**Background**

A university robotics group studies how machines can clean public washrooms. It needs a toilet-cleaning mobile manipulator: a wheeled robot that carries an arm with a powered scrubber. The group will build 50 a year for its own experiments and those of partner laboratories. These run their own control at every joint, so drawings, joint angles and motor currents must be open to the group.

**Goals**

- Scrub inside a bowl whose rim is 400 mm above the floor: head upright, tip 150 mm below the rim, 450 mm ahead of the base, pressing with 15 N.
- Carry 5 kg at the end of the arm, so that other tools can be tried.
- Drive at 0.5 m/s, turn round in a cubicle 900 mm wide, and line up with the bowl there without shunting.
- Climb a 1:12 ramp, and stand on it with the power off.
- Work for 3 hours on a charge at a mean draw of 300 W.

**Constraints**

- Base at most 500 mm wide and 650 mm long; whole robot at most 65 kg, so that two people can lift it over a sill.
- Scrub head at most 80 mm across, changed by hand, with a spare on board.
- Tool interface to ISO 9409-1-50-4-M6.
- Charging from the group's 20 A chargers for 25.6 V batteries.
- Tiled floors, splashes, and diluted toilet cleaners including chlorine bleach.
- The robot must stop before it drives into a person on any side, and have an emergency stop. The arm must not drop when power fails.
- The maker is a small robotics firm with machining, sheet-metal, welding, printing and electronics shops, and outside suppliers for castings, forgings, mouldings, extrusions, springs and coatings.

The designer's answer:

**What the bowl and the cubicle ask**

The scrubber's tip must stand 250 mm above the floor and 450 mm ahead of the base. That sets the arm's length and shoulder height. The 5 kg at full stretch sets the joints and the balance. The 900 mm cubicle sets how the base moves.

**A base that moves sideways**

Two driven wheels with castors can turn on the spot, but every sideways correction takes a turn, a short run and a turn back. That is the shunting the brief rules out. Four 125 mm mecanum wheels, each with twelve rollers at 45°, correct it in one move. The price is that all four must press on the floor. There is no suspension, so an uneven tile can unload one wheel and pull the robot off line. That it keeps its line on tiled floors isn't shown: the frame's give must be worked out against the steps between tiles, and one axle hung on a pivot if the frame is too stiff.

At 90 rpm a wheel covers π × 0.125 × 1.5 = 0.59 m/s. On a 1:12 ramp, 57 kg with payload asks 57 × 9.81 × 0.083 × 0.0625 / 4 = 0.73 N m of each wheel. The gearmotors give 4.5 N m. Their brakes hold 0.05 × 32 = 1.6 N m at the wheel.

**An arm sunk into the deck**

Five axes would do for a round scrubber, since its own spin replaces the last one. Other tools must also be turned about their axis, so the arm has six.

Shoulder to elbow is 290 mm and elbow to wrist 351 mm. The foot stands in a well 94 mm below the deck, which puts the shoulder 745 mm above the floor. With the tool upright and its tip at 250 mm, it reaches 580 mm ahead of the front wheels. On top of the deck the same arm would lose about 43 mm of that, and its mass would sit higher.

A bought arm would save much work, but a closed controller denies the group its joint loops. So the joints are built here, each with its own open drive board.

**One joint in three sizes**

Each joint is a cartridge: frameless motor, 100:1 strain wave gear, crossed roller bearing, brake, two encoder rings and drive board around an 8 mm cable tube. A planetary gear of this ratio needs several stages; ten minutes of arc of backlash would be 2.2 mm at 764 mm. Three sizes, each used twice, keep the number of different pieces down.

- **J1 and J2:** the motor gives 0.86 N m, and 0.86 × 100 × 0.75 = 64 N m leaves the gear; the peak is 100 N m. At full stretch the payload asks 5 × 9.81 × 0.764 = 37 N m of J2. With the arm's own weight it is about 73 N m. That is over the rating and under the peak.
- **J3 and J4:** 42 N m rated. The payload asks 5 × 9.81 × 0.474 = 23 N m of J3, and forearm and wrist add an estimated 12.
- **J5 and J6:** 10 N m rated. The payload asks 5 × 9.81 × 0.123 = 6 N m of J5, plus about 1 for the wrist.

Housings are turned 6061. Output flanges are 7075, because they carry the gear's screws. The large clamp plates are 42CrMo4: they hold the bearing's inner race against the tilt of the whole arm.

**Hollow links**

The links are closed shapes, most of them bent, with motors or cables inside. A cutter cannot hollow them from solid, and welded tube would need many flanges and much truing. Seven A356 sand castings with 3.6 mm walls do it, and at 50 sets a year they need no metal dies. Only mating faces, registers, latches and holes are machined. Covers over the hatches are printed PA12; seven close on foam rings, and the shoulder's on a silicone seam.

**Keeping it on its wheels**

At full stretch forward the payload hangs 728 mm beyond the front axle line: 5 × 0.728 = 3.6 kg m. The 10 kg battery therefore goes to the very back, where it gives 10 × 0.323 = 3.2 kg m in return. The whole balance leaves a factor of about 1.5, an estimate still to be tested.

A J2 brake holds 1.2 × 100 = 120 N m. A sudden stop from full joint speed at full stretch could throw the robot over. The control box therefore limits tool and elbow to 0.5 m/s with every tool. The scrubber alone could go at 1 m/s, but a heavier tool might then be run on its setting. The base only creeps while the arm reaches out.

**Cabinet**

A welded frame is stiff but fixed. Slotted 20 mm aluminium section takes new equipment anywhere, which suits a laboratory. It stands on a 6.35 mm floor plate that also carries the wheel drives. The arm stands on a 9.53 mm plate over double rails. Side and end panels are 1.9 mm aluminium sheet and the deck is 3.04 mm, all cut by laser; press tools for them would not pay at 50 a year.

**A scrubber that goes into the bowl**

The sponge is 70 mm across. Pressed sideways with 15 N at a friction of 0.8, it asks 0.8 × 15 × 0.035 = 0.42 N m. A 37 mm gearmotor gives 0.6 N m at 300 rpm. The tip lies 277 mm below the J5 axis, so more than 230 mm can dip below the rim before the forearm meets it.

The spindle runs in two stainless bearings behind a lip seal. The sponge head snaps on a hexagon and pulls off with about 15 N. A like peg on the deck housing holds a spare.

**Power, stopping and cables**

The battery holds 25.6 × 40 = 1,024 Wh. Two contactors in series cut the drives. The safety relay opens them for the stop button, the rear safety edge, the field monitor or a plugged-in charger, and all ten brakes close.

Four ultrasonic sensors trip at 450 mm while any wheel runs faster than 0.1 m/s; below that the robot may creep up to things. From 0.59 m/s, with 0.15 s of delay, the robot stops in about 190 mm.

The arm's harness runs loose through the cable tubes, so each joint's turn spreads over the length between two boards. The scrubber has its own coiled lead from the deck; the controller must keep the tool within its stretch.

**Assembly and service**

Cartridges, wheels and scrubber are built on the bench. Drives go on the floor plate, then frame, shelf, electrics and arm plate. The foot and deck follow, then the arm, link by link outward. Scrubber, panels, wheels and battery come last. The battery slides out through a rear door held by four screws. The shoulder's silicone seam must be cut and renewed whenever that hatch is opened.

**Check against the brief**

Sensors for every side and corner, a parking foot, a hand release for the arm's brakes, stainless wheel plates and roller screws, and the drive boards' circuit and software are not in the model that follows, and hold up its release.

- **Reach into the bowl:** met, 580 mm ahead and over 230 mm deep. The lead's gland sits 129 mm above the tip and stands out 50 mm from the tool's axis, so at 150 mm deep it must be turned to the open side of the bowl.
- **15 N of scrubbing:** met on torque, 0.42 of 0.6 N m. The head's hold is to be tested: drawn up the wall with the brush stopped, friction pulls on it with 0.8 × 15 = 12 N, and it comes off at about 15 N.
- **5 kg:** missed for lasting work at full stretch. With its centre at the flange it can be lifted without time limit to about 650 mm from the J2 axis; beyond that the motor holds it, but lifts it only for a limited time. More needs a larger, heavier J2 motor and gear: does the group want them?
- **Speed:** met, 0.59 m/s.
- **Cubicle:** met with the present four sensors, but only at a creep; the base turns in a 680 mm circle with the arm folded back over the deck, and moves sideways, though that it keeps its line on uneven tiles isn't shown yet. The walls are then within the sensors' 450 mm, so the wheels must stay under 0.1 m/s and half a turn takes about 12 s. Whether sensors that trip at a creep too still let it turn there is to be tested.
- **Ramp:** climbing met by calculation. Holding is met on an even ramp, 1.6 against 0.73 N m a wheel; on an uneven one it is missed, since the free rollers may let the robot drift if a wheel is unloaded. A rubber foot, sprung down at power-off, must hold it there, and lift while the wheels' release button is held; its force is to be worked out.
- **Running time:** met by calculation with a new battery, 1,024 / 300 = 3.4 h. Three hours take 88 % of its capacity, so the target is lost as the battery ages. It must be replaced below 900 Wh.
- **Size:** met, 438 × 545 mm over screw heads, wheels and safety edge.
- **Mass:** met by estimate, 52 kg; to be weighed. The smooth cabinet gives no grip, so a webbing loop hangs flat from the top screw of each end post, two at each end. Each loop carries 52 × 9.81 / 4 = 128 N.
- **Scrub head:** size and change by hand met, 70 mm. The spare is met too: each robot comes with a second head, on its peg.
- **Tool interface:** met, four M6 threads on a 50 mm circle, a 31.5 mm recess and a 6 mm pin.
- **Open joints:** not shown yet. The drive boards are built here, but the model has only their outline; their circuit and software are to be worked out, and handed to the group with the drawings. Also to be tested through the bought control box, which passes joint angles and currents on to the computer.
- **Charger:** met by calculation. 20 A would load a 20 A charging fuse right up to its rating; loaded to the usual 75 %, it needs 20 / 0.75 = 27 A, so it is a 30 A one. The socket is rated for 30 A too, and the 3.6 mm leads hold 4 mm² of copper.
- **Water and cleaners:** missed at the wheels, and to be tested elsewhere. Type 303 stainless turns well but is weak against chlorine, so the brush spindle, axles and roller sleeves, which get wet, are of 316. Bleach must still be rinsed off. The wheel plates and the rollers' screws get as wet, but are of zinc-plated steel, which bleach attacks; they must be changed to stainless. Bare air slots at the rear would be open to splashes, so two printed hoods, open only below, cover them. The fan's hood leaves 166 × 16 - 2 × 12 × 16 = 2,272 mm² for the air, against 8 × 275 = 2,200 mm² of slots. The inlet's hood leaves 166 × 16 - 12 × 16 = 2,464 mm², against 16 × 275 = 4,400 mm² of slots. The turn and the narrower inlet may still cost air flow, and the warm air now blows down toward the inlet. How warm the cabinet gets must be worked out, and the fan or hoods enlarged if it is too warm for the electronics.
- **Stopping for people:** missed. Below 0.1 m/s the sensors do not trip, so the robot can creep into a person; only the rear has a safety edge, and that works by touch. One sensor a side also leaves the ground close to the corners unseen. More sensors, and a field monitor with inputs for them, must cover every side and corner and trip at a creep too, within the (900 − 680) / 2 = 110 mm left in a cubicle; their number and places are to be worked out, and their nearest range is to be tested.
- **Emergency stop:** met, on the deck.
- **Arm on power failure:** met; J2 holds 120 N m against 73, J3 70 against 35 and J5 30 against 7. Freeing anyone it pins is missed: the arm's brakes have no hand release, so a dead arm moves aside only if it is forced against them. A held button, fed by a battery of its own, must free anyone pinned, one joint at a time, while a helper bears the arm; its circuit is to be worked out.
- **Tipping:** the speed limit is a setting, locked by password at 0.5 m/s for every tool, and must be checked on every robot before use.

design.py (build123d, millimetres) builds the pieces and their assembly, and ends with product, the parts list, where each made piece names the folder of its shop programs. Part 1 of 4:

FILE: design.py
"""Toilet-cleaning mobile manipulator: a mecanum cabinet, a six-axis arm and a rotary scrubber."""

import math
from collections import namedtuple
from functools import cache

from build123d import *


# ---------------------------------------------------------------- axes
LENGTH, WIDTH, DECK_TOP, CORNER_R = 508, 430, 572, 20
WHEELBASE, TRACK, WHEEL_R = 400, 384, 62.5
ARM_X, FOOT_Z = 164, 478  # the foot stands in a well under the deck
SHOULDER_H, UPPER_LEN, UPPER_OFF = 267, 284.5, 53.5
ELBOW_OFF, FORE_LEN, WRIST_OFF, FLANGE_LEN = 77.5, 342.5, 76, 97
POSE = (18, 32, -58.5, 0, 26, 0)
RANGES = ((-360, 360), (-118, 120), (-225, 11), (-360, 360), (-97, 180), (-360, 360))
J1_FACE, J2_FACE, J3_FACE, J4_FACE, J5_FACE, J6_FACE = -108, 80, -48, 160, -41, -70  # output faces, along each axis

X, Y, Z = Vector(1, 0, 0), Vector(0, 1, 0), Vector(0, 0, 1)
FOOT = Pos(ARM_X, 0, FOOT_Z)
SHOULDER = FOOT * Pos(0, 0, SHOULDER_H) * Rot(0, 0, POSE[0])
UPPER = SHOULDER * Rot(0, POSE[1], 0)
ELBOW = UPPER * Pos(UPPER_OFF, 0, UPPER_LEN) * Rot(0, POSE[2], 0)
FORE = ELBOW * Pos(ELBOW_OFF, 0, -FORE_LEN) * Rot(0, 0, -POSE[3])
WRIST = FORE * Rot(0, POSE[4], 0)
TOOL = WRIST * Pos(WRIST_OFF, 0, -FLANGE_LEN) * Rot(180, 0, POSE[5])

# ---------------------------------------------------------------- features
PITCH = {2: 0.4, 2.5: 0.45, 3: 0.5, 4: 0.7, 5: 0.8, 6: 1, 8: 1, 20: 1.5}  # M8 and M20 are the fine threads of sockets and glands
CLEAR = {2.5: 2.9, 3: 3.4, 4: 4.5, 5: 5.5, 6: 6.6}
PLAY, LEAD_IN, DRILL_ANGLE = 0.04, 0.4, 140  # a spigot's clearance, the usual chamfer of a turned edge, the drills' point
SHAFT_TIGHT, SEAT_TIGHT = 0.01, 0.02  # pressed bearing rings: m5 on a shaft, N7 in a seat
UP = (Align.CENTER, Align.CENTER, Align.MIN)
Bore = namedtuple("Bore", "kind at way d depth")  # kind: drill, through, flat, sink, ream, ream through, tap, tap through
Profile = namedtuple("Profile", "outer inner")  # (r, z) points of a turned piece, z rising


def polar(r, angle, z=0):
    return Vector(r * math.cos(math.radians(angle)), r * math.sin(math.radians(angle)), z)


def circle(d, count, z, start=0):
    """Points on a bolt circle."""
    return [polar(d / 2, start + 360 * k / count, z) for k in range(count)]


def corners(x, y, z=0):
    return [Vector(i * x, j * y, z) for i in (-1, 1) for j in (-1, 1)]


def point(place, at):
    return (place * Pos(at)).position


def heading(place, way):
    return point(place, way) - place.position


def frame(at, way, x_dir=None):
    return Plane(at, x_dir=x_dir, z_dir=way).location


def bores(kind, points, way, d, depth=0):
    return [Bore(kind, Vector(at), way, d, depth) for at in points]


def radial(kind, d, count, z, start, size, depth):
    return [Bore(kind, at, -Vector(at.X, at.Y).normalized(), size, depth) for at in circle(d, count, z, start)]


def carried(place, holes):
    return [hole._replace(at=point(place, hole.at), way=heading(place, hole.way)) for hole in holes]


def pilot_drill(hole):
    """Diameter and full depth of the drill that goes ahead of a tap or reamer."""
    if hole.kind.startswith("tap"):
        return round(hole.d - PITCH[hole.d] + 0.001, 2 if hole.d < 3 else 1), hole.depth + 2.5 * PITCH[hole.d] * (hole.kind == "tap")
    if hole.kind.startswith("ream"):
        return hole.d - (0.2 if hole.d <= 13 else 0.5), hole.depth + 0.7 * (hole.kind == "ream")
    return hole.d, hole.depth


@cache
def hole_shape(kind, d, depth):
    core, deep = pilot_drill(Bore(kind, None, None, d, depth))
    if kind == "sink":
        side = [(d / 2, 0), (0, d / 2)]
    elif kind == "flat" or kind.endswith("through"):
        side = [(d / 2, 0), (d / 2, depth), (0, depth)]
    else:
        side = [(d / 2, 0), (d / 2, depth), (core / 2, depth), (core / 2, deep), (0, deep + core / 2 / math.tan(math.radians(DRILL_ANGLE / 2)))]
    return Solid.revolve(Face(Wire.make_polygon([(r, 0, z) for r, z in dict.fromkeys([(0, 0), *side])])), 360, Axis.Z)


def drill(holes):
    """Cuts the holes from the part that is being built."""
    for size in dict.fromkeys((hole.kind, hole.d, hole.depth) for hole in holes):
        cut([frame(hole.at, hole.way) * hole_shape(*size) for hole in holes if (hole.kind, hole.d, hole.depth) == size])


def cut(shapes):
    add(shapes, mode=Mode.SUBTRACT)


def stepped(start, outer, inner=(), edge=LEAD_IN):
    """A turned outline from (diameter, z where it ends) steps, with a lead-in on every outside edge."""
    def side(steps, out):
        plain, z = [(-out * 99, start)], start
        for d, to in steps:
            plain, z = plain + [(d / 2, z), (d / 2, to)], to
        plain.append((-out * 99, z))
        points = []
        for a, (r, z), b in zip(plain, plain[1:], plain[2:]):
            across, along = (a, b) if a[1] == z else (b, a)
            size = min(edge, 0.4 * out * (r - across[0]))
            pair = [(r - out * size, z), (r, z + math.copysign(size, along[1] - z))]
            points += [(r, z)] if size < 0.15 else pair if across is a else pair[::-1]
        return points
    return Profile(side(outer, 1), side(inner, -1) if inner else [(0, start), (0, outer[-1][1])])


def half_section(profile):
    return Face(Wire.make_polygon([(r, 0, z) for r, z in profile.outer + profile.inner[::-1]]))


def rod(d, at, way, length, end_r=0):
    """A cylinder from a point along a direction, its far edge rounded."""
    solid = Solid.make_cylinder(d / 2, length)
    if end_r:
        solid = solid.fillet(end_r, [solid.edges().sort_by(Axis.Z)[-1]])
    return frame(at, way) * solid


def block(x0, x1, y0, y1, z0, z1):
    return Solid.make_box(x1 - x0, y1 - y0, z1 - z0, Plane((x0, y0, z0)))


def flatted(d, flat, z0, z1):
    """A shaft or bore with one flat, that far from its axis toward +x."""
    return rod(d, Z * z0, Z, z1 - z0) - block(flat, d, -d, d, z0, z1)


# ---------------------------------------------------------------- standard parts
CAP_HEAD = {2.5: (4.5, 2), 3: (5.5, 2.5), 4: (7, 3), 5: (8.5, 4), 6: (10, 5)}  # head, key
BUTTON_HEAD = {2.5: (4.7, 1.5), 3: (5.7, 2), 4: (7.6, 2.5), 5: (9.5, 3)}
LOCK_NUT = {3: (5.5, 2.4, 4), 4: (7, 3.2, 5), 5: (8, 4.7, 6.2)}  # across flats, hexagon, height


def make_screw(standard, d, length):
    with BuildPart() as screw:
        add(rod(d, (0, 0, 0), -Z, length))
        if standard == "ISO4762":
            (head, key), top = CAP_HEAD[d], d
            Cylinder(head / 2, top, align=UP)
        elif standard == "ISO10642":
            key, top = BUTTON_HEAD[d][1], 0
            Cone(d / 2, 1.12 * d, 0.62 * d, align=(Align.CENTER, Align.CENTER, Align.MAX))
        elif standard == "TAPPING":
            key, top = 0.7 * d, 0.83 * d
            chamfer(screw.edges().sort_by(Axis.Z)[0], 0.4 * d, 0.8 * d, reference=screw.faces().sort_by(Axis.Z)[0])
            add(rod(1.9 * d, (0, 0, 0), Z, top, 1.2))
        elif standard == "ISO4026":
            key, top = d / 2, 0
        else:
            (head, key), top = BUTTON_HEAD[d], 0.55 * d
            with BuildSketch(Plane.XZ):
                with BuildLine():
                    Polyline((0.4 * d, top), (0, top), (0, 0), (head / 2, 0))
                    RadiusArc((0.4 * d, top), (head / 2, 0), d)
                make_face()
            revolve(axis=Axis.Z)
        with BuildSketch(Plane.XY.offset(top)):
            RegularPolygon(key / 2, 6, major_radius=False)
        extrude(amount=-0.4 * d, mode=Mode.SUBTRACT)
    return screw.part


def make_nut(d, flats, hexagon, height):
    with BuildPart() as nut:
        with BuildSketch():
            RegularPolygon(flats / 2, 6, major_radius=False)
        extrude(amount=hexagon)
        Cylinder(flats / 2 - 0.2, height, align=UP)
        Cylinder(d / 2, height, align=UP, mode=Mode.SUBTRACT)
    return nut.part


def make_ring(bore, outside, width):
    with BuildPart() as ring:
        Cylinder(outside / 2, width, align=UP)
        if bore:
            Cylinder(bore / 2, width, align=UP, mode=Mode.SUBTRACT)
    return ring.part


def race_d(bore, outside):
    return bore + (outside - bore) / (3 if bore < 30 else 2)


def make_inner_ring(bore, outside, width, groove):
    race = race_d(bore, outside) - 0.06
    with BuildPart() as ring:
        add([rod(race, (0, 0, 0), Z, width), rod(race + 2 * groove, Z * (0.3 * width + 0.03), Z, 0.4 * width - 0.06)])
        Cylinder(bore / 2, width, align=UP, mode=Mode.SUBTRACT)
    return ring.part


def make_outer_ring(bore, outside, width, groove, flange=None):
    race = race_d(bore, outside)
    with BuildPart() as ring:
        Cylinder(outside / 2, width, align=UP)
        if flange:
            Cylinder(flange[0] / 2, flange[1], align=UP)
        cut(rod(race, (0, 0, 0), Z, width) + rod(race + 2 * groove, Z * (0.3 * width), Z, 0.4 * width))
    return ring.part


def make_gland(d, cable, length):
    with BuildPart() as gland:
        with BuildSketch():
            RegularPolygon(0.625 * d, 6, major_radius=False)
        extrude(amount=3)
        add([rod(1.6 * d, (0, 0, 0), Z, 1), rod(1.2 * d, (0, 0, 0), Z, d + 4, 2), rod(2 * cable, (0, 0, 0), Z, d + 10, 1), rod(d, (0, 0, 0), -Z, length)])
        Cylinder(cable / 2 + 0.1, 50, mode=Mode.SUBTRACT)
    return gland.part


def make_o_ring(bore, cord):
    with BuildPart() as ring:
        Torus((bore + cord) / 2, cord / 2)
    return ring.part


# ---------------------------------------------------------------- joint cartridges: z = 0 at the output face, the motor toward +z
LINK_GAP, RING_Z, RACE_Z, RACE_W, SHIM_T = 0.8, 5, 6, 10, 0.2
RACE_END = RACE_Z + RACE_W
FLANGE_END = RACE_END + SHIM_T
CLAMP_GAP = 0.15  # the clamp ring reaches its race before its seat
PILOT_D, PILOT_H, CUP_BOSS, CUP_PILOT, CUP_PLAY, OUTPUT_SEAL_W = 14, 3, 4, 3, 0.02, 4
DOWEL_D, DOWEL_LEN = 3, 8
# Two coiled pins back up the flexspline's screws. They spring out into their holes and give where these are out of line; drawn at their nominal size
CUP_PIN_HOLE, CUP_PIN_BORE, CUP_PIN_SUNK = 3.1, 1.5, 3
TUBE_D, TUBE_SHOULDER, TUBE_SEAT, TUBE_BORE, TUBE_SOCKET, TUBE_FLOAT = 12.7, 11.2, 10, 8, 7, 0.5  # the tube's bearing slides in the rotor shaft, and takes no thrust
SHAFT_D, SHAFT_NOSE, SHAFT_BODY, SHAFT_COLLAR, SHAFT_BORE, SHAFT_FLAT = 20, 18, 22, 24.5, 13.5, 0.8
ROTOR_BEARING, TUBE_BEARING, INPUT_SEAL, INPUT_SEAL_STOP = (20, 27, 4), (10, 15, 4), (18, 24, 3), 23
WEB_T, END_TURNS, SEAT_T, SPIGOT_H = 8.5, 3.5, 4, 2
# The wave generator pushes either way, with 120 N at most. Each rotor bearing lies between a shoulder of the shaft and one of the case, and takes one way; a shim sets the end play.
ROTOR_SHIM, ROTOR_PLAY = (24, 26.8, 0.5), 0.03
BRAKE_EAR, BRAKE_HUB, BRAKE_RELIEF = 2.5, 26, 7
BOARD_D, BOARD_BORE, BOARD_PCD, BOARD_T, BOARD_HOLE, BOARD_NOTCH = 56, 11.5, 49, 1.6, 2.7, (23.5, 15)  # the notch: its floor from the axis, its width
# Each encoder ring has two tracks of 32 and 31 pole pairs, whose field dies away within 2 mm; the motor's lies under the board, the output's over it.
ENCODER_D, ENCODER_T, ENCODER_GAP, ENCODER_READ_R = 30, 1.5, 1.3, 11.25
MOTOR_RING_HUB, OUTPUT_RING_HUB, OUTPUT_RING_LIP = (26, 3.2), (16, 3), 0.6  # diameter, length
HEAT_PAD, HEAT_PAD_R = (16, 6), 19.3  # under the large and medium boards' bridges; it leads their heat to the brake's body
GREASE_ANGLE, GREASE_SEAT = 105, 0.4


class Size(namedtuple("Size", "name d band bearing plate gear spline cup boss out_screw cup_screw stator brake watts")):
    """bearing: bore, outside; plate: the clamp plate's thickness; gear: size, length; spline: outside, bolt circle, width, screws; boss: the flexspline's bore, outside, dowel circle;
    screws: thread, circle, count; stator: outside, bore, stack; brake: outside, length, N m."""
    link_pcd = property(lambda s: s.d - 10)
    spigot = property(lambda s: s.d - 17)
    cup_z = property(lambda s: FLANGE_END + s.plate)
    gear_end = property(lambda s: s.cup_z + s.gear[1])
    spline_z = property(lambda s: s.gear_end - s.spline[2])
    wave_z = property(lambda s: s.spline_z - 0.5)
    stack_z = property(lambda s: s.gear_end + WEB_T + END_TURNS + 0.5)
    stack_end = property(lambda s: s.stack_z + s.stator[2])
    motor_end = property(lambda s: s.stack_end + END_TURNS + SPIGOT_H + 0.5)
    motor_d = property(lambda s: s.stator[0] + 12)
    seat_pcd = property(lambda s: s.stator[0] + 6)
    brake_z = property(lambda s: s.motor_end + SEAT_T)
    brake_end = property(lambda s: s.brake_z + s.brake[1])
    shaft_end = property(lambda s: s.brake_end + 0.5 + MOTOR_RING_HUB[1])
    board_z = property(lambda s: s.shaft_end + ENCODER_T + ENCODER_GAP)
    board_top = property(lambda s: s.board_z + BOARD_T)
    tube_end = property(lambda s: s.board_top + ENCODER_GAP + ENCODER_T + OUTPUT_RING_HUB[1] - OUTPUT_RING_LIP)
    stub = property(lambda s: min(TUBE_SEAT, s.cup_screw[1] - CAP_HEAD[s.cup_screw[0]][0] - 0.3) - CUP_PLAY)
    tube_z = property(lambda s: s.cup_z + CUP_BOSS + s.cup_screw[0] + 0.5)
    steady_z = property(lambda s: s.shaft_end - TUBE_FLOAT - TUBE_BEARING[2])
    lead_r = property(lambda s: (s.stator[0] - LEAD_D) / 2)
    dowel = property(lambda s: polar(s.bearing[0] / 2 - 1, 180 / s.out_screw[2]))
    # The large clamp plate holds its race against the whole arm's tilt: it is of steel that is bought hardened and tempered, and is sprung further onto the race.
    plate_metal = property(lambda s: "alloy steel 42CrMo4" if s is LARGE else "aluminium 7075-T6")
    race_squeeze = property(lambda s: 0.06 if s is LARGE else 0.02)


# Splines, bosses and their screws and dowels are those of the CSG-2A component sets, sizes 20, 17 and 14.
LARGE = Size("Large", 92, 42, (45, 70), 2.3, (20, 29), (70, 62, 7.5, 16), 51, (16, 32, 27), (5, 34, 8), (5, 24, 8), (60, 38, 18), (56, 14.5, 1.2), 270)
MEDIUM = Size("Medium", 84, 42, (40, 65), 4.3, (17, 26.5), (60, 54, 6.5, 16), 43.5, (10, 27.2, 21.5), (4, 32, 8), (5, 19, 6), (54, 34, 15), (48, 14, 0.7), 180)
SMALL = Size("Small", 74, 36, (30, 55), 2.3, (14, 23.5), (50, 44, 6, 8), 36, (11, 23, 18.5), (4, 23, 6), (4, 17, 6), (43, 29, 9), (39, 12, 0.3), 70)
SPLINE_GRIP = 11  # the circular spline and the ledge that its screws bear on
# The stator's three leads, 1.5 mm2 in FEP, slant outward through sleeves in the brake seat, and run outside the brake to the board's rim.
LEAD_D, LEAD_PITCH, LEAD_HOLE, LEAD_SLEEVE, LEAD_SLANT = 2, 5.5, 4.5, 3.5, 0.6


def leads(r, z):
    return [Vector(x, math.sqrt(r ** 2 - x ** 2), z) for x in (LEAD_PITCH, 0, -LEAD_PITCH)]


def spline_screws(s, z):
    return circle(s.spline[1], s.spline[3], z, 30)


def output_screws(s, z):
    return circle(*s.out_screw[1:], z)


def cup_screws(s, z):
    return circle(*s.cup_screw[1:], z, 180 / s.cup_screw[2])


def cup_pins(s, z):
    return circle(s.boss[2], 2, z)


def gear_housing_profile(s):
    end = s.gear_end - SPIGOT_H - 0.5
    return stepped(RING_Z, [(s.d, s.band), (s.spigot - PLAY, end)],
                   [(s.bearing[1], RACE_END), (min(s.spline[1] + 6.5, s.bearing[1] - 3.5), s.gear_end - SPLINE_GRIP), (s.cup + 2, s.spline_z), (s.spline[0], end)])


def grease_port(s):
    """It meets the oil groove of the large crossed roller bearing; a button screw closes it."""
    z, wall = RACE_Z + RACE_W / 2, (s.d - s.bearing[1]) / 2
    return (radial("flat", s.d, 1, z, GREASE_ANGLE, 8, GREASE_SEAT) + radial("tap through", s.d - 2 * GREASE_SEAT, 1, z, GREASE_ANGLE, 4, wall)) * (s is LARGE)


def gear_housing_holes(s):
    return (bores("through", circle(s.link_pcd, 6, RING_Z), Z, CLEAR[4], s.band - RING_Z) + bores("tap", circle(s.link_pcd, 6, RING_Z, 30), Z, 3, 7)
            + bores("through", spline_screws(s, s.spline_z), -Z, CLEAR[3], SPLINE_GRIP - s.spline[2])
            + bores("flat", spline_screws(s, RACE_END), Z, 6, s.gear_end - SPLINE_GRIP - RACE_END) * (s is LARGE) + grease_port(s))


def make_gear_housing(s):
    """The silver band: it seats the crossed roller bearing and the circular spline."""
    with BuildPart() as housing:
        revolve(half_section(gear_housing_profile(s)), Axis.Z)
        drill(gear_housing_holes(s))
    return housing.part


def clamp_ring_profile(s):
    return stepped(LINK_GAP, [(s.d, RING_Z - CLAMP_GAP), (s.bearing[1] - PLAY, RACE_Z)], [(s.bearing[0] + 15, RING_Z), (s.bearing[0] + 13.2, RACE_Z)])


def clamp_ring_holes(s):
    screws, thick = circle(s.link_pcd, 6, LINK_GAP, 30), RING_Z - LINK_GAP
    return bores("through", circle(s.link_pcd, 6, LINK_GAP), Z, 7.5, thick) + bores("through", screws, Z, CLEAR[3], thick) + bores("sink", screws, Z, 6.72)


def make_clamp_ring(s):
    """Clamps the outer race and carries the output seal."""
    with BuildPart() as ring:
        revolve(half_section(clamp_ring_profile(s)), Axis.Z)
        drill(clamp_ring_holes(s))
    return ring.part


def output_flange_profile(s):
    """Its nose centres the flexspline before that is screwed on, and goes on between the screws' heads to carry the cable tube."""
    end = s.tube_z + TUBE_SOCKET
    nose = {s.boss[0] - CUP_PLAY: s.cup_z + CUP_PILOT, s.stub: end}  # on size 17, pilot and stub are one diameter
    return stepped(-PILOT_H, [(PILOT_D - PLAY, 0), (s.bearing[0] + 5, RACE_Z), (s.bearing[0], FLANGE_END), *nose.items()], [(TUBE_BORE, end)], 0.3)


def output_flange_holes(s):
    return (bores("tap", output_screws(s, 0), Z, s.out_screw[0], 2 * s.out_screw[0] + 0.2) + bores("ream", [s.dowel], Z, DOWEL_D, DOWEL_LEN / 2)
            + bores("tap", cup_screws(s, FLANGE_END), -Z, s.cup_screw[0], 9) + bores("drill", cup_pins(s, FLANGE_END), -Z, CUP_PIN_HOLE, CUP_PIN_SUNK))


def make_output_flange(s):
    with BuildPart() as flange:
        revolve(half_section(output_flange_profile(s)), Axis.Z)
        drill(output_flange_holes(s))
    return flange.part


def clamp_plate_profile(s):
    return stepped(FLANGE_END, [(s.bearing[0] + 5, s.cup_z)], [(s.boss[0] + PLAY, s.cup_z)], 0.2)


def clamp_plate_holes(s):
    return bores("through", cup_screws(s, s.cup_z), -Z, CLEAR[s.cup_screw[0]], s.plate) + bores("through", cup_pins(s, s.cup_z), -Z, CUP_PIN_HOLE, s.plate)


def make_clamp_plate(s):
    """Bolted solid between flange and flexspline; its rim holds the inner race through a shim that is chosen to squeeze it."""
    with BuildPart() as plate:
        revolve(half_section(clamp_plate_profile(s)), Axis.Z)
        drill(clamp_plate_holes(s))
    return plate.part


def motor_housing_profile(s):
    web = s.gear_end + WEB_T
    return stepped(s.gear_end - SPIGOT_H, [(s.spigot - 0.5, web), (s.motor_d, s.motor_end)],
                   [(s.spline[0], s.gear_end), (INPUT_SEAL[1], s.gear_end + LEAD_IN + INPUT_SEAL[2]), (INPUT_SEAL_STOP, web - ROTOR_BEARING[2]), (ROTOR_BEARING[1], web),
                    (s.stator[0] - 2, s.stack_z), (s.stator[0], s.motor_end)])


def motor_housing_holes(s):
    return bores("tap", spline_screws(s, s.gear_end), Z, 3, 5.8) + bores("tap", circle(s.seat_pcd, 3, s.motor_end, 60), -Z, 2.5, 5)


def make_motor_housing(s):
    with BuildPart() as housing:
        revolve(half_section(motor_housing_profile(s)), Axis.Z)
        drill(motor_housing_holes(s))
    return housing.part


def brake_seat_profile(s):
    front = s.motor_end - SPIGOT_H
    return stepped(front, [(s.stator[0] - PLAY, s.motor_end), (s.motor_d, s.brake_z)], [(ROTOR_BEARING[1], front + ROTOR_BEARING[2] + ROTOR_SHIM[2] + ROTOR_PLAY), (ROTOR_SHIM[0], s.brake_z)])


def brake_seat_holes(s):
    return (bores("through", circle(s.seat_pcd, 3, s.brake_z, 60), -Z, CLEAR[2.5], SEAT_T) + bores("through", leads(s.lead_r, s.brake_z), -Z, LEAD_HOLE, SEAT_T + SPIGOT_H)
            + bores("tap through", circle(BOARD_PCD, 3, s.brake_z), -Z, 2.5, SEAT_T + SPIGOT_H * (s is not SMALL)))


def make_brake_seat(s):
    with BuildPart() as seat:
        revolve(half_section(brake_seat_profile(s)), Axis.Z)
        drill(brake_seat_holes(s))
    return seat.part


def rotor_shaft_profile(s):
    web = s.gear_end + WEB_T
    return stepped(s.wave_z, [(SHAFT_NOSE, web - 5), (SHAFT_D + SHAFT_TIGHT, web), (SHAFT_BODY - PLAY, s.stack_end), (SHAFT_COLLAR, s.stack_end + 2),
                              (SHAFT_BODY, s.motor_end - SPIGOT_H), (SHAFT_D + SHAFT_TIGHT, s.shaft_end)],
                   [(SHAFT_BORE, s.steady_z - TUBE_FLOAT), (TUBE_BEARING[1] + PLAY, s.shaft_end)], 0.3)


def rotor_shaft_flats(s):
    """Height and extent of the flats that drive the wave generator and the brake hub."""
    return [(SHAFT_NOSE / 2 - SHAFT_FLAT, s.wave_z, s.gear_end - 0.5), (SHAFT_D / 2 - SHAFT_FLAT, s.brake_z + 0.5, s.shaft_end)]


def make_rotor_shaft(s):
    with BuildPart() as shaft:
        revolve(half_section(rotor_shaft_profile(s)), Axis.Z)
        cut([block(height, SHAFT_D, -SHAFT_D, SHAFT_D, z0, z1) for height, z0, z1 in rotor_shaft_flats(s)])
    return shaft.part


def cable_tube_profile(s):
    return stepped(s.tube_z, [(TUBE_D, s.steady_z - 2), (TUBE_SHOULDER, s.steady_z), (TUBE_SEAT + SHAFT_TIGHT, s.tube_end)],
                   [(s.stub + PLAY, s.tube_z + TUBE_SOCKET), (TUBE_BORE, s.tube_end)], 0.3)


def make_cable_tube(s):
    """Guards the harness from the rotor, and brings the output's angle back to the board."""
    with BuildPart() as tube:
        revolve(half_section(cable_tube_profile(s)), Axis.Z)
    return tube.part


def make_circular_spline(s):
    with BuildPart() as spline:
        add(rod(s.spline[0] - 0.02, Z * s.spline_z, Z, s.spline[2]))
        drill(bores("through", [Z * s.spline_z], Z, s.cup + 0.1, s.spline[2]) + bores("through", spline_screws(s, s.spline_z), Z, CLEAR[3], s.spline[2]))
    return spline.part


def make_flexspline(s):
    bore, boss, face, end = s.boss[0] / 2, s.boss[1] / 2, s.cup_z, s.gear_end - 0.5
    with BuildPart() as cup:
        revolve(half_section(Profile([(boss, face), (boss, face + 1.5), (s.cup / 2, face + 1.5), (s.cup / 2, end)],
                                     [(bore, face), (bore, face + CUP_BOSS), (boss, face + CUP_BOSS), (boss, face + 2.1),
                                      (s.cup / 2 - 0.6, face + 2.1), (s.cup / 2 - 0.6, end)])), Axis.Z)
        drill(bores("through", cup_screws(s, face), Z, CLEAR[s.cup_screw[0]], CUP_BOSS) + bores("through", cup_pins(s, face), Z, DOWEL_D, CUP_BOSS))
    return cup.part


def make_wave_generator(s):
    height, z0, z1 = rotor_shaft_flats(s)[0]
    with BuildPart() as cam:
        add(rod(s.cup - 1.3, Z * z0, Z, z1 - z0))
        cut(flatted(SHAFT_NOSE + PLAY, height + PLAY / 2, z0, z1))
    return cam.part


def make_stator(s):
    outside, bore, stack = s.stator
    with BuildPart() as stator:
        add(rod(outside - 3, Z * (s.stack_z - END_TURNS), Z, stack + 2 * END_TURNS))
        cut(rod(bore + 2, Z * s.gear_end, Z, 50))
        add(rod(outside - PLAY, Z * s.stack_z, Z, stack))
        cut(rod(bore, Z * s.gear_end, Z, 50))
    return stator.part


def make_brake(s):
    with BuildPart() as brake:
        with BuildSketch(Plane.XY.offset(s.brake_z)), PolarLocations(BOARD_PCD / 2 - 2.5, 3):
            SlotCenterToCenter(5, 6)
        extrude(amount=BRAKE_EAR)
        add(rod(s.brake[0], Z * s.brake_z, Z, s.brake[1]))
        with BuildSketch(Plane.XY.offset(s.brake_z + BRAKE_EAR)), PolarLocations(BOARD_PCD / 2 + 4, 3):
            SlotCenterToCenter(8, BRAKE_RELIEF)
        extrude(amount=s.brake[1], mode=Mode.SUBTRACT)
        drill(bores("through", [Z * s.brake_z], Z, BRAKE_HUB + 0.6, s.brake[1]) + bores("through", circle(BOARD_PCD, 3, s.brake_z), Z, CLEAR[2.5], BRAKE_EAR))
        cut(rod(32.6, Z * (s.brake_z + 2), Z, 2))
    return brake.part


def make_brake_hub(s):
    height, z0, _ = rotor_shaft_flats(s)[1]
    with BuildPart() as hub:
        add([rod(BRAKE_HUB, Z * z0, Z, 6), rod(32, Z * (s.brake_z + 2.2), Z, 1.6)])
        cut(flatted(SHAFT_D + PLAY, height + PLAY / 2, z0, z0 + 6))
    return hub.part


MOTOR_RING_SCREW = Vector(SHAFT_D / 2 - SHAFT_FLAT, 0, -MOTOR_RING_HUB[1] / 2)  # where the rings' set screws bear
OUTPUT_RING_SCREW = Vector((TUBE_SEAT + SHAFT_TIGHT) / 2, 0, ENCODER_T + OUTPUT_RING_HUB[1] / 2)


def make_motor_encoder_ring():
    """z = 0 is the rotor shaft's end, on which its disc lies."""
    with BuildPart() as ring:
        revolve(half_section(stepped(-MOTOR_RING_HUB[1], [(MOTOR_RING_HUB[0], 0), (ENCODER_D, ENCODER_T)], [(TUBE_BEARING[1] - 1.5, ENCODER_T)], 0)), Axis.Z)
        cut([flatted(SHAFT_D + PLAY, (SHAFT_D + PLAY) / 2 - SHAFT_FLAT, -MOTOR_RING_HUB[1], 0), rod(2, MOTOR_RING_SCREW - X, X, 6)])
    return ring.part


def make_output_encoder_ring():
    """z = 0 is the magnet face. Its lip stops on the cable tube's end, and is rounded for the harness."""
    top = ENCODER_T + OUTPUT_RING_HUB[1]
    with BuildPart() as ring:
        revolve(half_section(stepped(0, [(ENCODER_D, ENCODER_T), (OUTPUT_RING_HUB[0], top)], [(TUBE_SEAT + PLAY, top - OUTPUT_RING_LIP), (TUBE_BORE, top)], 0)), Axis.Z)
        fillet(ring.faces().sort_by(Axis.Z)[-1].inner_wires()[0].edges(), 0.5)
        cut(rod(2, OUTPUT_RING_SCREW - X, X, 6))
    return ring.part


def make_heat_pad(gap):
    with BuildPart() as pad:
        Box(*HEAT_PAD, gap, align=UP)
    return pad.part


def make_standoff(d, flats, length, stud):
    with BuildPart() as standoff:
        with BuildSketch():
            RegularPolygon(flats / 2, 6, major_radius=False, rotation=30)
        extrude(amount=length)
        add(rod(d, (0, 0, 0), -Z, stud))
        cut(rod(d, Z * length, -Z, 6))
    return standoff.part


# ---------------------------------------------------------------- skin of the arm
CAST_WALL, COVER_WALL = 3.6, 2
COUPLING_X, COUPLING_FROM, COUPLING_TO = 6, 135, 181
J3_END, J5_END, J6_END = 74, 67, 38  # outer faces of the motor caps
FOOT_D, FOOT_FLANGE, FOOT_PCD, FOOT_BOLTS = 126, 10, 110, 5
# A row is one section of a bent tube: its inner point, its outer point, half its width, its fullness, and its shift sideways.
SHOULDER_ROWS = [(46, -108, -46, -108, 46, 2), (46, -98, -46, -94, 46, 2), (46, -78, -50, -64, 46, 2), (34, -63, -66, -24, 45, 2.1), (28, -52, -71, 34, 46, 2.4),
                 (30, -46, -30, 48, 46, 2.15), (35, -46, 16, 46, 46, 2), (38, -46, 38, 46, 46, 2)]
ROOT_ROWS = [(44, 135, -44, 135, 44, 2), (44, 130, -44, 122, 44, 2), (44, 120, -48, 92, 44, 2.1), (52, 116, -12, 72, 42, 2.1), (66, 116, 44, 66, 37, 2.2),
             (86, 116, 82, 58, 32, 2.2), (100, 114, 100, 54, 30, 2.1)]
HEAD_ROWS = [(48, 181, -36, 181, 42, 2, 0), (48, 190, -36, 194, 42, 2, 0), (47, 218, -37, 232, 42, 2, 2), (55, 238, -14, 272, 38, 2, 14),
             (70, 254, 20, 300, 29, 2.2, 26), (82, 266, 34, 308, 21, 2.2, 28)]
ELBOW_ROWS = [(-42, -140.5, 42, -140.5, 42, 2), (-42, -132, 42, -116, 42, 2), (-42, -120, 46, -56, 42, 2.2), (-45, -112, 30, -40, 43, 2.5),
              (-56, -108, -28, -50, 35, 2.3), (-70, -106, -70, -56, 27, 2)]
FORE_ROWS = [(42, 160, -42, 160, 42, 2), (42, 150, -42, 150, 42, 2), (42, 122, -47, 135, 41, 2), (0, 126, -66, 114, 39, 2.1), (-38, 109, -84, 88, 35, 2.3),
             (-43, 74, -88, 55, 35, 2.5), (-49, 48, -88, 18, 36, 2.5), (-49, 38, -86, -24, 38, 2.4), (-46, 37, -66, -41, 38, 2.1), (-43, 37, -48, -37, 37, 2),
             (-41, 37, -41, -37, 37, 2)]
# A side arm is a rounded bar across a joint's output: its far centre (x, z), its width, its depth, its inner and outer edge radius.
ROOT_BAR = ((13, 84), 82, 44, 8, 28)
ELBOW_BAR = ((79, -82), 83, 54, 14, 36)
BRIDGE_W, BRIDGE_H, BRIDGE_R, BRIDGE_Y, BRIDGE_Z = 34, 50, 14, 13, -3  # between the wrist's two barrels


def blend(rows, t):
    """The section at t (0 to 1) on the cubic B-spline that the rows steer."""
    n = len(rows) - 3
    knots, k = [0] * 3 + list(range(n + 1)) + [n] * 3, min(int(t * n), n - 1)
    d = [list(row) for row in rows[k:k + 4]]
    for level in (1, 2, 3):
        for j in range(3, level - 1, -1):
            share = (t * n - knots[j + k]) / (knots[j + k + 4 - level] - knots[j + k])
            d[j] = [p + share * (q - p) for p, q in zip(d[j - 1], d[j])]
    return d[3]


def skin_point(rows, t, turn):
    a0, b0, a1, b1, half, n, *side = blend(rows, t)
    c, s = math.cos(turn), math.sin(turn)
    r = 1 + (2 ** (0.5 - 1 / n) - 1) * math.sin(2 * turn) ** 2
    return Vector((a0 + a1 + (a0 - a1) * r * c) / 2, (b0 + b1 + (b0 - b1) * r * c) / 2, half * r * s - sum(side))


def flowing(rows, plane, wall=0, steps=36):
    """A bent tube lofted through the rows; with a wall, the room inside it."""
    rings = []
    for t in (i / steps for i in range(steps + 1)):
        middle, ring = (skin_point(rows, t, 0) + skin_point(rows, t, math.pi)) / 2, []
        for turn in (2 * math.pi * j / steps for j in range(steps)):
            p = skin_point(rows, t, turn)
            out = p - middle
            if wall and 0 < t < 1:
                normal = (skin_point(rows, t + 0.001, turn) - p).cross(skin_point(rows, t, turn + 0.001) - p)
                out = normal * normal.dot(out)
            ring.append(plane.from_local_coords(p - out / out.length * wall))
        rings.append(ring + ring[:1])
    face = Face.make_surface_from_array_of_points(rings, tol=0.2 if wall > 0 else 0.04, min_deg=3, max_deg=5)
    ends = [Face(Wire([edge])) for edge in face.edges() if (edge @ 0 - edge @ 1).length < 0.001]
    return Solid(Shell([face, *ends]))


def side_arm(bar, face, way, wall):
    (x, z), width, depth, inner_r, outer_r = bar
    with BuildPart() as arm:
        with BuildSketch(Plane((x / 2, face + way * wall, z / 2), x_dir=(x, 0, z), z_dir=Y * way)):
            SlotCenterToCenter(math.hypot(x, z), width - 2 * wall)
        extrude(amount=depth - 2 * wall)
        fillet(arm.faces().sort_by(Axis((0, 0, 0), Y * way))[-1].edges(), outer_r - wall)
        fillet(arm.faces().sort_by(Axis((0, 0, 0), Y * way))[0].edges(), inner_r - wall)
    return arm.solid()


@cache
def shoulder_skin(wall=0):
    return flowing(SHOULDER_ROWS, Plane.YZ, wall)


@cache
def root_skin(wall=0):
    return flowing(ROOT_ROWS, Plane.YZ.offset(COUPLING_X), wall) + side_arm(ROOT_BAR, J2_FACE, 1, wall)


@cache
def head_skin(wall=0):
    start = J3_FACE + MEDIUM.band + wall
    barrel = rod(MEDIUM.d - 2 * wall, (UPPER_OFF, start, UPPER_LEN), Y, J3_END - wall - start, 14 - wall)
    return flowing(HEAD_ROWS, Plane.XZ, wall) + barrel - rod(MEDIUM.d + 3 + 2 * wall, (UPPER_OFF, start, UPPER_LEN), -Y, 60)


@cache
def elbow_skin(wall=0):
    return flowing(ELBOW_ROWS, Plane.YZ.offset(ELBOW_OFF), wall) + side_arm(ELBOW_BAR, J3_FACE, -1, wall)


@cache
def fore_skin(wall=0):
    return flowing(FORE_ROWS, Plane.YZ, wall)


@cache
def wrist_skin(wall=0):
    y, z, d = J5_FACE + SMALL.band, J6_FACE + SMALL.band, SMALL.d - 2 * wall
    with BuildPart() as wrist:
        with BuildSketch(Plane.YZ), Locations((BRIDGE_Y, BRIDGE_Z)):
            RectangleRounded(BRIDGE_W - 2 * wall, BRIDGE_H - 2 * wall, BRIDGE_R - wall)
        extrude(amount=WRIST_OFF)
        add(rod(d, (0, y, 0), Y, J5_END - wall - y, 18 - wall))
        add(rod(d, (WRIST_OFF, 0, z), Z, J6_END - wall - z, 9 - wall))
    return wrist.solid()


# ---------------------------------------------------------------- link castings and their covers
OUTPUT_T, MOTOR_FLANGE_T, LEDGE_T, CAST_STOCK = 7, 13, 4, 1.5
COVER_GAP, COVER_SEAT, COVER_RECESS = 0.3, 2, 5.2
# A ring of closed-cell EPDM foam is stuck round each opening, inside the screws, and a rebate in the cover squeezes it by a third.
GASKET_W, GASKET_T, GASKET_ROOM = 2, 1.5, 1
SEAM_W, SEAM_WASHER = 0.8, (2.7, 5, 0.5)  # J2's register breaks the shoulder hatch's seat, so that cover has a seam of silicone round its rim, and washers that seal its screws
SNAP_LEN, SNAP_T, SNAP_TIP, SNAP_BARB, SNAP_W, SNAP_BACK, PRY_W = 9, 2.1, 1.2, 0.4, 9, 50, 5  # the fingers taper; the barbs' backs hold against the gasket, and still let a cap be prised off
CATCH_W, CATCH_H = 1, 3  # the barbs catch in a rebate under the ledge, which is milled in one set-up with the cap's seat
NECK_D, NECK_BORE, NECK_LEN, NECK_SCREW_Z, NECK_ANGLE, NECK_SINK = 64, 48, 20, 12, 108, 12

# Where each cartridge lies in the link that holds its housing, and in the link on its output.
J1_IN_FOOT, J1_IN_SHOULDER = frame(Z * (SHOULDER_H + J1_FACE), -Z, X) * Rot(0, 0, 15), frame(Z * J1_FACE, -Z, X)
J2_IN_SHOULDER, J2_IN_ROOT = frame(Y * J2_FACE, -Y, X) * Rot(0, 0, 60), frame(Y * J2_FACE, -Y, X)
J3_IN_HEAD, J3_IN_ELBOW = frame((UPPER_OFF, J3_FACE, UPPER_LEN), Y, X) * Rot(0, 0, -45), frame(Y * J3_FACE, Y, X)
J4_IN_ELBOW, J4_IN_FORE = frame((ELBOW_OFF, 0, J4_FACE - FORE_LEN), Z, Y), frame(Z * J4_FACE, Z, X)
J5_IN_WRIST, J5_IN_FORE = frame(Y * J5_FACE, Y, -X), frame(Y * J5_FACE, Y, X)
J6_IN_WRIST, J6_IN_FLANGE = frame((WRIST_OFF, 0, J6_FACE), Z, X), frame(Z * (-FLANGE_LEN - J6_FACE), -Z, X)
COUPLING = frame((COUPLING_X, 0, COUPLING_TO), -Z, X)
COUPLING_LEN = COUPLING_TO - COUPLING_FROM

# A hatch: its seat (z outward), the opening, the cover's length and width, and the radius of its two screws (0: it snaps in, and its oval rim keeps it from turning).
Hatch = namedtuple("Hatch", "seat opening length width screw_r")
Link = namedtuple("Link", "skin outputs motors hatches")
SHOULDER_HATCH = Hatch(frame(Z * 32.5, Z, X), 44, 64, 48, 27)
ROOT_HATCH = Hatch(frame(Y * (J2_FACE + ROOT_BAR[2] - 10), Y, Z), 44, 65, 49, 27)
HEAD_HATCH = Hatch(frame((UPPER_OFF, J3_END - 15, UPPER_LEN), Y, Z), 64, 88, 88, 37)
ELBOW_HATCH = Hatch(frame(Y * (J3_FACE - ELBOW_BAR[2] + 7), -Y, X - Z), 40, 49, 45, 0)  # a flush cap over the output screws
FORE_HATCH = Hatch(frame(Z * 132, -Z, X), 40, 58, 44.5, 25)
FORE_SIDE_HATCH = Hatch(frame(Y * -72, -Y, -Z), 32, 41, 37, 0)  # a flush cap over the output screws
WRIST_SIDE_HATCH = Hatch(frame(Y * (J5_END - 19), Y, Z), 58, 77, 77, 33.5)
WRIST_TOP_HATCH = Hatch(frame((WRIST_OFF, 0, J6_END - 10), Z, X), 58, 77, 77, 33.5)


def foot_outline(wall=0):
    r, top = LARGE.d / 2 - wall, SHOULDER_H + J1_FACE - LARGE.band
    side = [(r, 0), (r, top)] if wall else [(FOOT_D / 2, 0), (FOOT_D / 2, FOOT_FLANGE), (r + 3, FOOT_FLANGE), (r, FOOT_FLANGE + 4), (r, top)]
    return Profile(side, [(0, 0), (0, top)])


@cache
def foot_skin(wall=0):
    return Solid.revolve(half_section(foot_outline(wall)), 360, Axis.Z)


def motor_face(place, s):
    return place * Pos(0, 0, s.band), s


FOOT_LINK = Link(foot_skin, [], [motor_face(J1_IN_FOOT, LARGE)], [])
SHOULDER_LINK = Link(shoulder_skin, [(J1_IN_SHOULDER, LARGE)], [motor_face(J2_IN_SHOULDER, LARGE)], [SHOULDER_HATCH])
ROOT_LINK = Link(root_skin, [(J2_IN_ROOT, LARGE)], [(COUPLING * Pos(0, 0, COUPLING_LEN), MEDIUM)], [ROOT_HATCH])
HEAD_LINK = Link(head_skin, [], [motor_face(J3_IN_HEAD, MEDIUM)], [HEAD_HATCH])
ELBOW_LINK = Link(elbow_skin, [(J3_IN_ELBOW, MEDIUM)], [motor_face(J4_IN_ELBOW, MEDIUM)], [ELBOW_HATCH])
FORE_LINK = Link(fore_skin, [(J4_IN_FORE, MEDIUM), (J5_IN_FORE, SMALL)], [], [FORE_HATCH, FORE_SIDE_HATCH])
WRIST_LINK = Link(wrist_skin, [], [motor_face(J5_IN_WRIST, SMALL), motor_face(J6_IN_WRIST, SMALL)], [WRIST_SIDE_HATCH, WRIST_TOP_HATCH])


def hatch_prism(hatch, grow, z0, z1):
    r, reach = hatch.width / 2 + grow, (hatch.length - hatch.width) / 2
    prism = rod(2 * r, (-reach, 0, z0), Z, z1 - z0)
    if reach:
        prism = prism + block(-reach, reach, -r, r, z0, z1) + rod(2 * r, (reach, 0, z0), Z, z1 - z0)
    return hatch.seat * prism


def hatch_screws(hatch, z=0):
    return circle(2 * hatch.screw_r, 2, z) if hatch.screw_r else []


def hatch_depth(hatch):
    return LEDGE_T if hatch.screw_r else SNAP_LEN + CAST_STOCK


def spot_face_d(s):
    return 2 * math.ceil((s.out_screw[1] + CAP_HEAD[s.out_screw[0]][0] + 1) / 2) - 0.5


def motor_room(face, s, gap):
    return face * rod(s.motor_d + 2 * gap, Z * 2, Z, s.brake_z + 4 - s.band)


def link_room(link):
    """What the sand core leaves hollow: the inner skin, less the flanges and the hatches' ledges and bosses."""
    with BuildPart() as room:
        add(link.skin(CAST_WALL))
        for place, s in link.outputs:
            cut(place * rod(s.d + 4, Z, -Z, 1 + OUTPUT_T + CAST_STOCK))
        for face, s in link.motors:
            cut(face * rod(s.d - 2, -Z, Z, 1 + MOTOR_FLANGE_T))
        for hatch in link.hatches:
            cut(hatch_prism(hatch, CAST_WALL, -hatch_depth(hatch), 30))
            for at in hatch_screws(hatch):
                cut(hatch.seat * block(at.X - 3.2 - 6 * (at.X < 0), at.X + 3.2 + 6 * (at.X > 0), -4, 4, -8, 0))
        if link is FORE_LINK:
            cut([block(x - 9, x + 9, -14, 14, FORE_HATCH.seat.position.Z, J4_FACE) for x in (-36, 36)])  # two ribs feed the hatch's ledge
    return max(room.solids(), key=lambda solid: solid.volume)


def link_pockets(link):
    """Round pockets that are circled out: the cartridges' registers and the hatches' openings."""
    return ([hole for face, s in link.motors for hole in carried(face, bores("flat", [(0, 0, 0)], Z, s.spigot, s.brake_z + 6 - s.band if link is SHOULDER_LINK else MOTOR_FLANGE_T + 1))]
            + [hole for hatch in link.hatches for hole in carried(hatch.seat, bores("flat", [(0, 0, 0)], -Z, hatch.opening, hatch_depth(hatch) + 1))])


def link_catches(link):
    """The rebates behind the openings whose caps snap in."""
    return [hole for hatch in link.hatches if not hatch.screw_r for hole in carried(hatch.seat, bores("flat", [Z * -SNAP_LEN], -Z, hatch.opening + 2 * CATCH_W, CATCH_H))]


def link_holes(link):
    holes = []
    for place, s in link.outputs:
        holes += carried(place, bores("ream through", [(0, 0, 0)], -Z, PILOT_D, OUTPUT_T + 2) + bores("through", output_screws(s, 0), -Z, CLEAR[s.out_screw[0]], OUTPUT_T + 2)
                         + bores("drill", [s.dowel], -Z, DOWEL_D + 0.2, 4.5) + bores("flat", [Z * (-OUTPUT_T - 3)], Z, spot_face_d(s), 3))
    for face, s in link.motors:
        holes += carried(face, bores("tap", circle(s.link_pcd, 6, 0), Z, 4, 10.2))
    for hatch in link.hatches:
        holes += carried(hatch.seat, bores("tap", hatch_screws(hatch), -Z, 2.5, 5))
    return holes


def machine(link):
    """Cuts a link's seats and holes from the casting that is being built."""
    for hatch in link.hatches:
        cut(hatch_prism(hatch, 0, 0, 40))
    drill(link_pockets(link) + link_catches(link) + link_holes(link))


def make_link(link):
    with BuildPart() as casting:
        add(link.skin())
        cut(link_room(link))
        machine(link)
    return casting.part


FOOT_SEAT = FOOT_FLANGE - CAST_STOCK
FOOT_DOWELS, FOOT_DOWEL_D = [polar(FOOT_PCD / 2, angle) for angle in (108, 324)], 6
ARM_SOCKET, ARM_SOCKET_THREAD, ARM_SOCKET_LEN = frame((-49, 0, 40), -X), 20, 9  # on the foot's back, under the deck
FOOT_HOLES = (bores("through", circle(FOOT_PCD, FOOT_BOLTS, 0), Z, CLEAR[6], FOOT_FLANGE + 1) + bores("ream", FOOT_DOWELS, Z, FOOT_DOWEL_D, 6)
              + bores("flat", circle(FOOT_PCD, FOOT_BOLTS, FOOT_SEAT + 3), -Z, 11.5, 3)
              + carried(ARM_SOCKET, bores("flat", [Z * 2], -Z, 25, 2) + bores("tap through", [(0, 0, 0)], -Z, ARM_SOCKET_THREAD, ARM_SOCKET_LEN)))
NECK_HOLES = carried(COUPLING, radial("tap through", NECK_D, 3, NECK_SCREW_Z, NECK_ANGLE, 5, 9))


def foot_boss():
    return ARM_SOCKET * rod(32, Z * -7, Z, 7 + CAST_STOCK, 2)


def make_foot():
    with BuildPart() as foot:
        add([foot_skin(), foot_boss()])
        cut(link_room(FOOT_LINK))
        machine(FOOT_LINK)
        drill(FOOT_HOLES)
    return foot.part


def head_room():
    return link_room(HEAD_LINK) - COUPLING * rod(MEDIUM.d, Z, -Z, 7) + COUPLING * rod(NECK_BORE, Z * -8, Z, NECK_LEN + 8)


def make_upper_arm_head():
    with BuildPart() as head:
        add(head_skin())
        add(COUPLING * Solid.revolve(half_section(stepped(-2, [(NECK_D - PLAY, NECK_LEN)])), 360, Axis.Z))
        cut(head_room())
        machine(HEAD_LINK)
        drill(NECK_HOLES)
    return head.part


def make_cover(link, hatch):
    """The piece of skin over a hatch."""
    leg, rebate = hatch.opening / 2 - 0.2, hatch.opening / 2 + GASKET_W + 0.1
    with BuildPart() as cover:
        add(link.skin() & hatch_prism(hatch, -SEAM_W if hatch is SHOULDER_HATCH else -COVER_GAP, 0, 40))
        hollow = link.skin(COVER_WALL) & hatch.seat * rod(hatch.opening if hatch.screw_r else 2 * (leg - SNAP_T), -Z, Z, 10 if hatch is FORE_HATCH else 40)
        cut(hollow)
        if hatch is SHOULDER_HATCH:
            cut(motor_room(*link.motors[0], 2))
        elif hatch.length == hatch.width:
            cut(hatch.seat * rod(2 * rebate, (0, 0, 0), Z, GASKET_ROOM))
        else:
            cut(hatch.seat * block(-rebate, rebate, -hatch.width, hatch.width, 0, GASKET_ROOM))
        if hatch.screw_r:
            drill(carried(hatch.seat, bores("through", hatch_screws(hatch), Z, CLEAR[2.5], COVER_SEAT) + bores("flat", hatch_screws(hatch, COVER_SEAT), Z, COVER_RECESS, 30)))
            if link is WRIST_LINK:  # these screws stand so near the rim that their recesses are open to it
                notch = block(hatch.screw_r, hatch.length / 2, -COVER_RECESS / 2, COVER_RECESS / 2, COVER_SEAT, 40)
                cut([hatch.seat * Rot(0, 0, angle) * notch for angle in (0, 180)])
        else:
            barb, rim, slope = hatch.opening / 2 + SNAP_BARB, hatch.length / 2, math.tan(math.radians(SNAP_BACK))
            crest, root = -SNAP_LEN - SNAP_BARB / slope, -SNAP_LEN + (hatch.opening / 2 - leg) / slope
            hook = Profile([(leg - 0.3, crest - 2.6), (barb, crest - 0.3), (barb, crest), (leg, root), (leg, GASKET_ROOM)], [(leg - SNAP_TIP, crest - 2.6), (leg - SNAP_T, GASKET_ROOM)])
            cut([hatch.seat * block(rim - deep, rim, -PRY_W / 2, PRY_W / 2, COVER_SEAT, high) for deep, high in ((1.5, 40), (3, 4.5))])  # a notch and a ledge for a hook
            add([hatch.seat * Rot(0, 0, angle) * Solid.revolve(half_section(hook), math.degrees(SNAP_W / leg), Axis.Z) for angle in range(30, 360, 90)])
    return cover.part

def make_gasket(opening):
    return make_ring(opening, opening + 2 * GASKET_W, GASKET_T)


def make_shoulder_seam():
    with BuildPart() as seam:
        add(shoulder_skin() & hatch_prism(SHOULDER_HATCH, 0, 0, 40))
        cut([hatch_prism(SHOULDER_HATCH, -SEAM_W, 0, 40), motor_room(*SHOULDER_LINK.motors[0], 2)])
    return seam.part


COUPLING_PROFILE = stepped(0, [(MEDIUM.d, COUPLING_LEN), (MEDIUM.spigot - PLAY, COUPLING_LEN + 3)], [(NECK_D, COUPLING_LEN - 4), (60, COUPLING_LEN + 3)])
COUPLING_SEAM = (0.8, COUPLING_LEN - 6, MEDIUM.d - 1)  # a groove: width, place, diameter
COUPLING_HOLES = (bores("flat", circle(MEDIUM.link_pcd, 6, 0), Z, 7.5, 4.5) + bores("through", circle(MEDIUM.link_pcd, 6, 4.5), Z, CLEAR[4], COUPLING_LEN - 4.5))
COUPLING_CROSS_HOLES = radial("through", MEDIUM.d, 3, NECK_SCREW_Z, NECK_ANGLE, 5.2, 11) + radial("sink", MEDIUM.d, 3, NECK_SCREW_Z, NECK_ANGLE, NECK_SINK, 0)


def make_upper_arm_coupling():
    with BuildPart() as coupling:
        revolve(half_section(COUPLING_PROFILE), Axis.Z)
        cut(Pos(0, 0, COUPLING_SEAM[1]) * make_ring(COUPLING_SEAM[2], MEDIUM.d + 1, COUPLING_SEAM[0]))
        drill(COUPLING_HOLES + COUPLING_CROSS_HOLES)
    return coupling.part


def make_link_bush():
    """Lines the hole where the harness enters a link: z = 0 is the joint's output face."""
    with BuildPart() as bush:
        revolve(half_section(stepped(-OUTPUT_T - 1, [(PILOT_D + 1.5, -OUTPUT_T), (PILOT_D, -PILOT_H)], [(TUBE_BORE + 2, -OUTPUT_T + 1), (TUBE_BORE, -PILOT_H)], 0.3)), Axis.Z)
    return bush.part


def make_arm_socket():
    with BuildPart() as socket:
        add([rod(24, (0, 0, 0), Z, 4), rod(18, (0, 0, 0), Z, 12), rod(ARM_SOCKET_THREAD, (0, 0, 0), -Z, ARM_SOCKET_LEN)])
    return socket.part


ARM_PLUG_LEN = 45


def make_arm_plug():
    """z = 0 is its socket's seat."""
    with BuildPart() as plug:
        revolve(half_section(stepped(4, [(23, 16), (18, ARM_PLUG_LEN)], edge=1)), Axis.Z)
        cut(rod(18, Z * 4, Z, 8))
    return plug.part


# ---------------------------------------------------------------- scrubber: z = 0 on the tool flange, +z toward the sponge
ISO_FACE, ISO_PCD, ISO_PILOT, ISO_PIN = 63, 50, 31.5, 6  # ISO 9409-1-50-4-M6
FLANGE_BACK, SOCKET_Z, SOCKET_SEAT = -FLANGE_LEN - J6_FACE, -13.5, 35.5
ADAPTER_D, ADAPTER_END, ADAPTER_FLOOR, ADAPTER_SPIGOT = 72, 34, 8, 10.5
ADAPTER_RECESS, ADAPTER_THROAT = 11.6, 9  # each screw's recess has a throat to the motor's room, and runs out through the spigot
BODY_D, BODY_WALL, BODY_CONE, BODY_END, BODY_TIP_D = 62, 3, 123, 139, 40
BODY_FROM, O_RING_Z, O_RING_CORD, O_RING_GROOVE = 26, 30, 2.5, (65.8, 3.3)  # the body enters the adapter through an O-ring
SCREW_SEAT_D, BONDED_T = BODY_D - 1, 1  # every screw through the shell has a bonded seal under its head
SPONGE_D, SPONGE_FROM, SPONGE_TO, SPONGE_EDGE = 70, 140, 180, 4
BRUSH_MOTOR_D, BRUSH_MOTOR_LEN, BRUSH_MOTOR_Z, BRUSH_MOTOR_PCD, BRUSH_MOTOR_PILOT = 37, 62, 86, 31, 22
SPINDLE_BEARING, SPINDLE_SEAL, SPINDLE_RACES, SPINDLE_SEAL_Z = (10, 19, 5), (12, 21, 4), (106, 122), 129.5
MOUNT_END, NOSE_END, SET_SCREW_Z, COLLAR_D = 101, 134, 95, 18
HEX_FLATS, HEX_FROM, HEX_TO, HEX_LEAD, CARRIER_D, CARRIER_T, CARRIER_STEM = 8, 141, 155, 1.5, 50, 3, 16
HEX_GROOVE = (2, 151, 6.8)  # width, place, diameter
FINGER_W, FINGER_T, FINGER_BARB, FINGER_GAP = 4, 1.5, 0.5, 0.8  # two fingers of the carrier catch in the groove; about 15 N pull the head off
TOP_SCREW_Z, MID_SCREW_Z, TOP_SCREW_ANGLE, MID_SCREW_ANGLE = 39.5, 95, 70, 57
TOOL_GLAND = frame(polar(BODY_D / 2 + 1, 162, 51), polar(1, 162), Z)
TOOL_NUT_FLATS = 11
TOOL_NUT_SEAT = BODY_D / 2 + 1 - math.sqrt((BODY_D / 2 - BODY_WALL) ** 2 - (TOOL_NUT_FLATS / 2) ** 2)

TOOL_FLANGE_PROFILE = stepped(FLANGE_BACK, [(SMALL.d, -2), (ISO_FACE, 0)], [(PILOT_D, FLANGE_BACK + OUTPUT_T), (ISO_PILOT, 0)])
TOOL_FLANGE_HOLES = (bores("tap", circle(ISO_PCD, 4, 0, 45), -Z, 6, 10.5) + bores("ream", [polar(ISO_PCD / 2, 180)], -Z, ISO_PIN, 6)
                     + carried(J6_IN_FLANGE, bores("through", output_screws(SMALL, 0), -Z, CLEAR[4], OUTPUT_T)
                               + bores("drill", [SMALL.dowel], -Z, DOWEL_D + 0.2, 4.5)))
TOOL_SOCKET_HOLES = [Bore("flat", Vector(SMALL.d / 2, 0, SOCKET_Z), -X, 20, SMALL.d / 2 - SOCKET_SEAT), Bore("tap through", Vector(SOCKET_SEAT, 0, SOCKET_Z), -X, 8, 21)]


def make_tool_flange():
    with BuildPart() as flange:
        revolve(half_section(TOOL_FLANGE_PROFILE), Axis.Z)
        drill(TOOL_FLANGE_HOLES + TOOL_SOCKET_HOLES)
    return flange.part


def make_tool_socket():
    with BuildPart() as socket:
        add([rod(19, (0, 0, 0), Z, 7, 4), rod(8, (0, 0, 0), -Z, 10)])
    return socket.part


def make_tool_adapter():
    """Its floor is closed, and shuts the scrubber off from the arm."""
    bore = BODY_D - 2 * BODY_WALL
    with BuildPart() as adapter:
        revolve(half_section(stepped(-1.8, [(ADAPTER_D, ADAPTER_END), (bore - 0.4, ADAPTER_END + ADAPTER_SPIGOT)], edge=0.6)), Axis.Z)
        cut([rod(ISO_FACE + 0.3, (0, 0, 0), -Z, 2), rod(BRUSH_MOTOR_D + 3, Z * ADAPTER_FLOOR, Z, 40)])
        mouth, groove, half = BODY_D / 2 + 0.3, O_RING_GROOVE[0] / 2, O_RING_GROOVE[1] / 2
        socket = Profile([(mouth, BODY_FROM), (mouth, O_RING_Z - half), (groove, O_RING_Z - half), (groove, O_RING_Z + half), (mouth, O_RING_Z + half), (mouth, ADAPTER_END)],
                         [(bore / 2 - 0.2, BODY_FROM), (bore / 2 - 0.2, ADAPTER_END)])
        revolve(half_section(socket), Axis.Z, mode=Mode.SUBTRACT)
        drill(bores("through", circle(ISO_PCD, 4, 0, 45), Z, CLEAR[6], ADAPTER_FLOOR) + bores("flat", circle(ISO_PCD, 4, ADAPTER_FLOOR, 45), Z, ADAPTER_RECESS, 40)
              + bores("flat", [polar(ISO_PCD / 2, 180)], Z, ISO_PIN + 0.3, 7) + radial("through", bore, 2, TOP_SCREW_Z, TOP_SCREW_ANGLE, 2.7, 9))
        with BuildSketch(Plane.XY.offset(ADAPTER_FLOOR)), PolarLocations(ISO_PCD / 2, 4, 45):
            Rectangle(ISO_PCD / 4, ADAPTER_THROAT, align=(Align.MAX, Align.CENTER))
        with BuildSketch(Plane.XY.offset(BODY_FROM)), PolarLocations(ISO_PCD / 2, 4, 45):
            Rectangle((bore - ISO_PCD) / 2, ADAPTER_RECESS, align=(Align.MIN, Align.CENTER))
        extrude(amount=40, mode=Mode.SUBTRACT)
    return adapter.part


TOOL_GLAND_HOLE = carried(TOOL_GLAND, bores("through", [(0, 0, 0)], -Z, 8.4, 7))
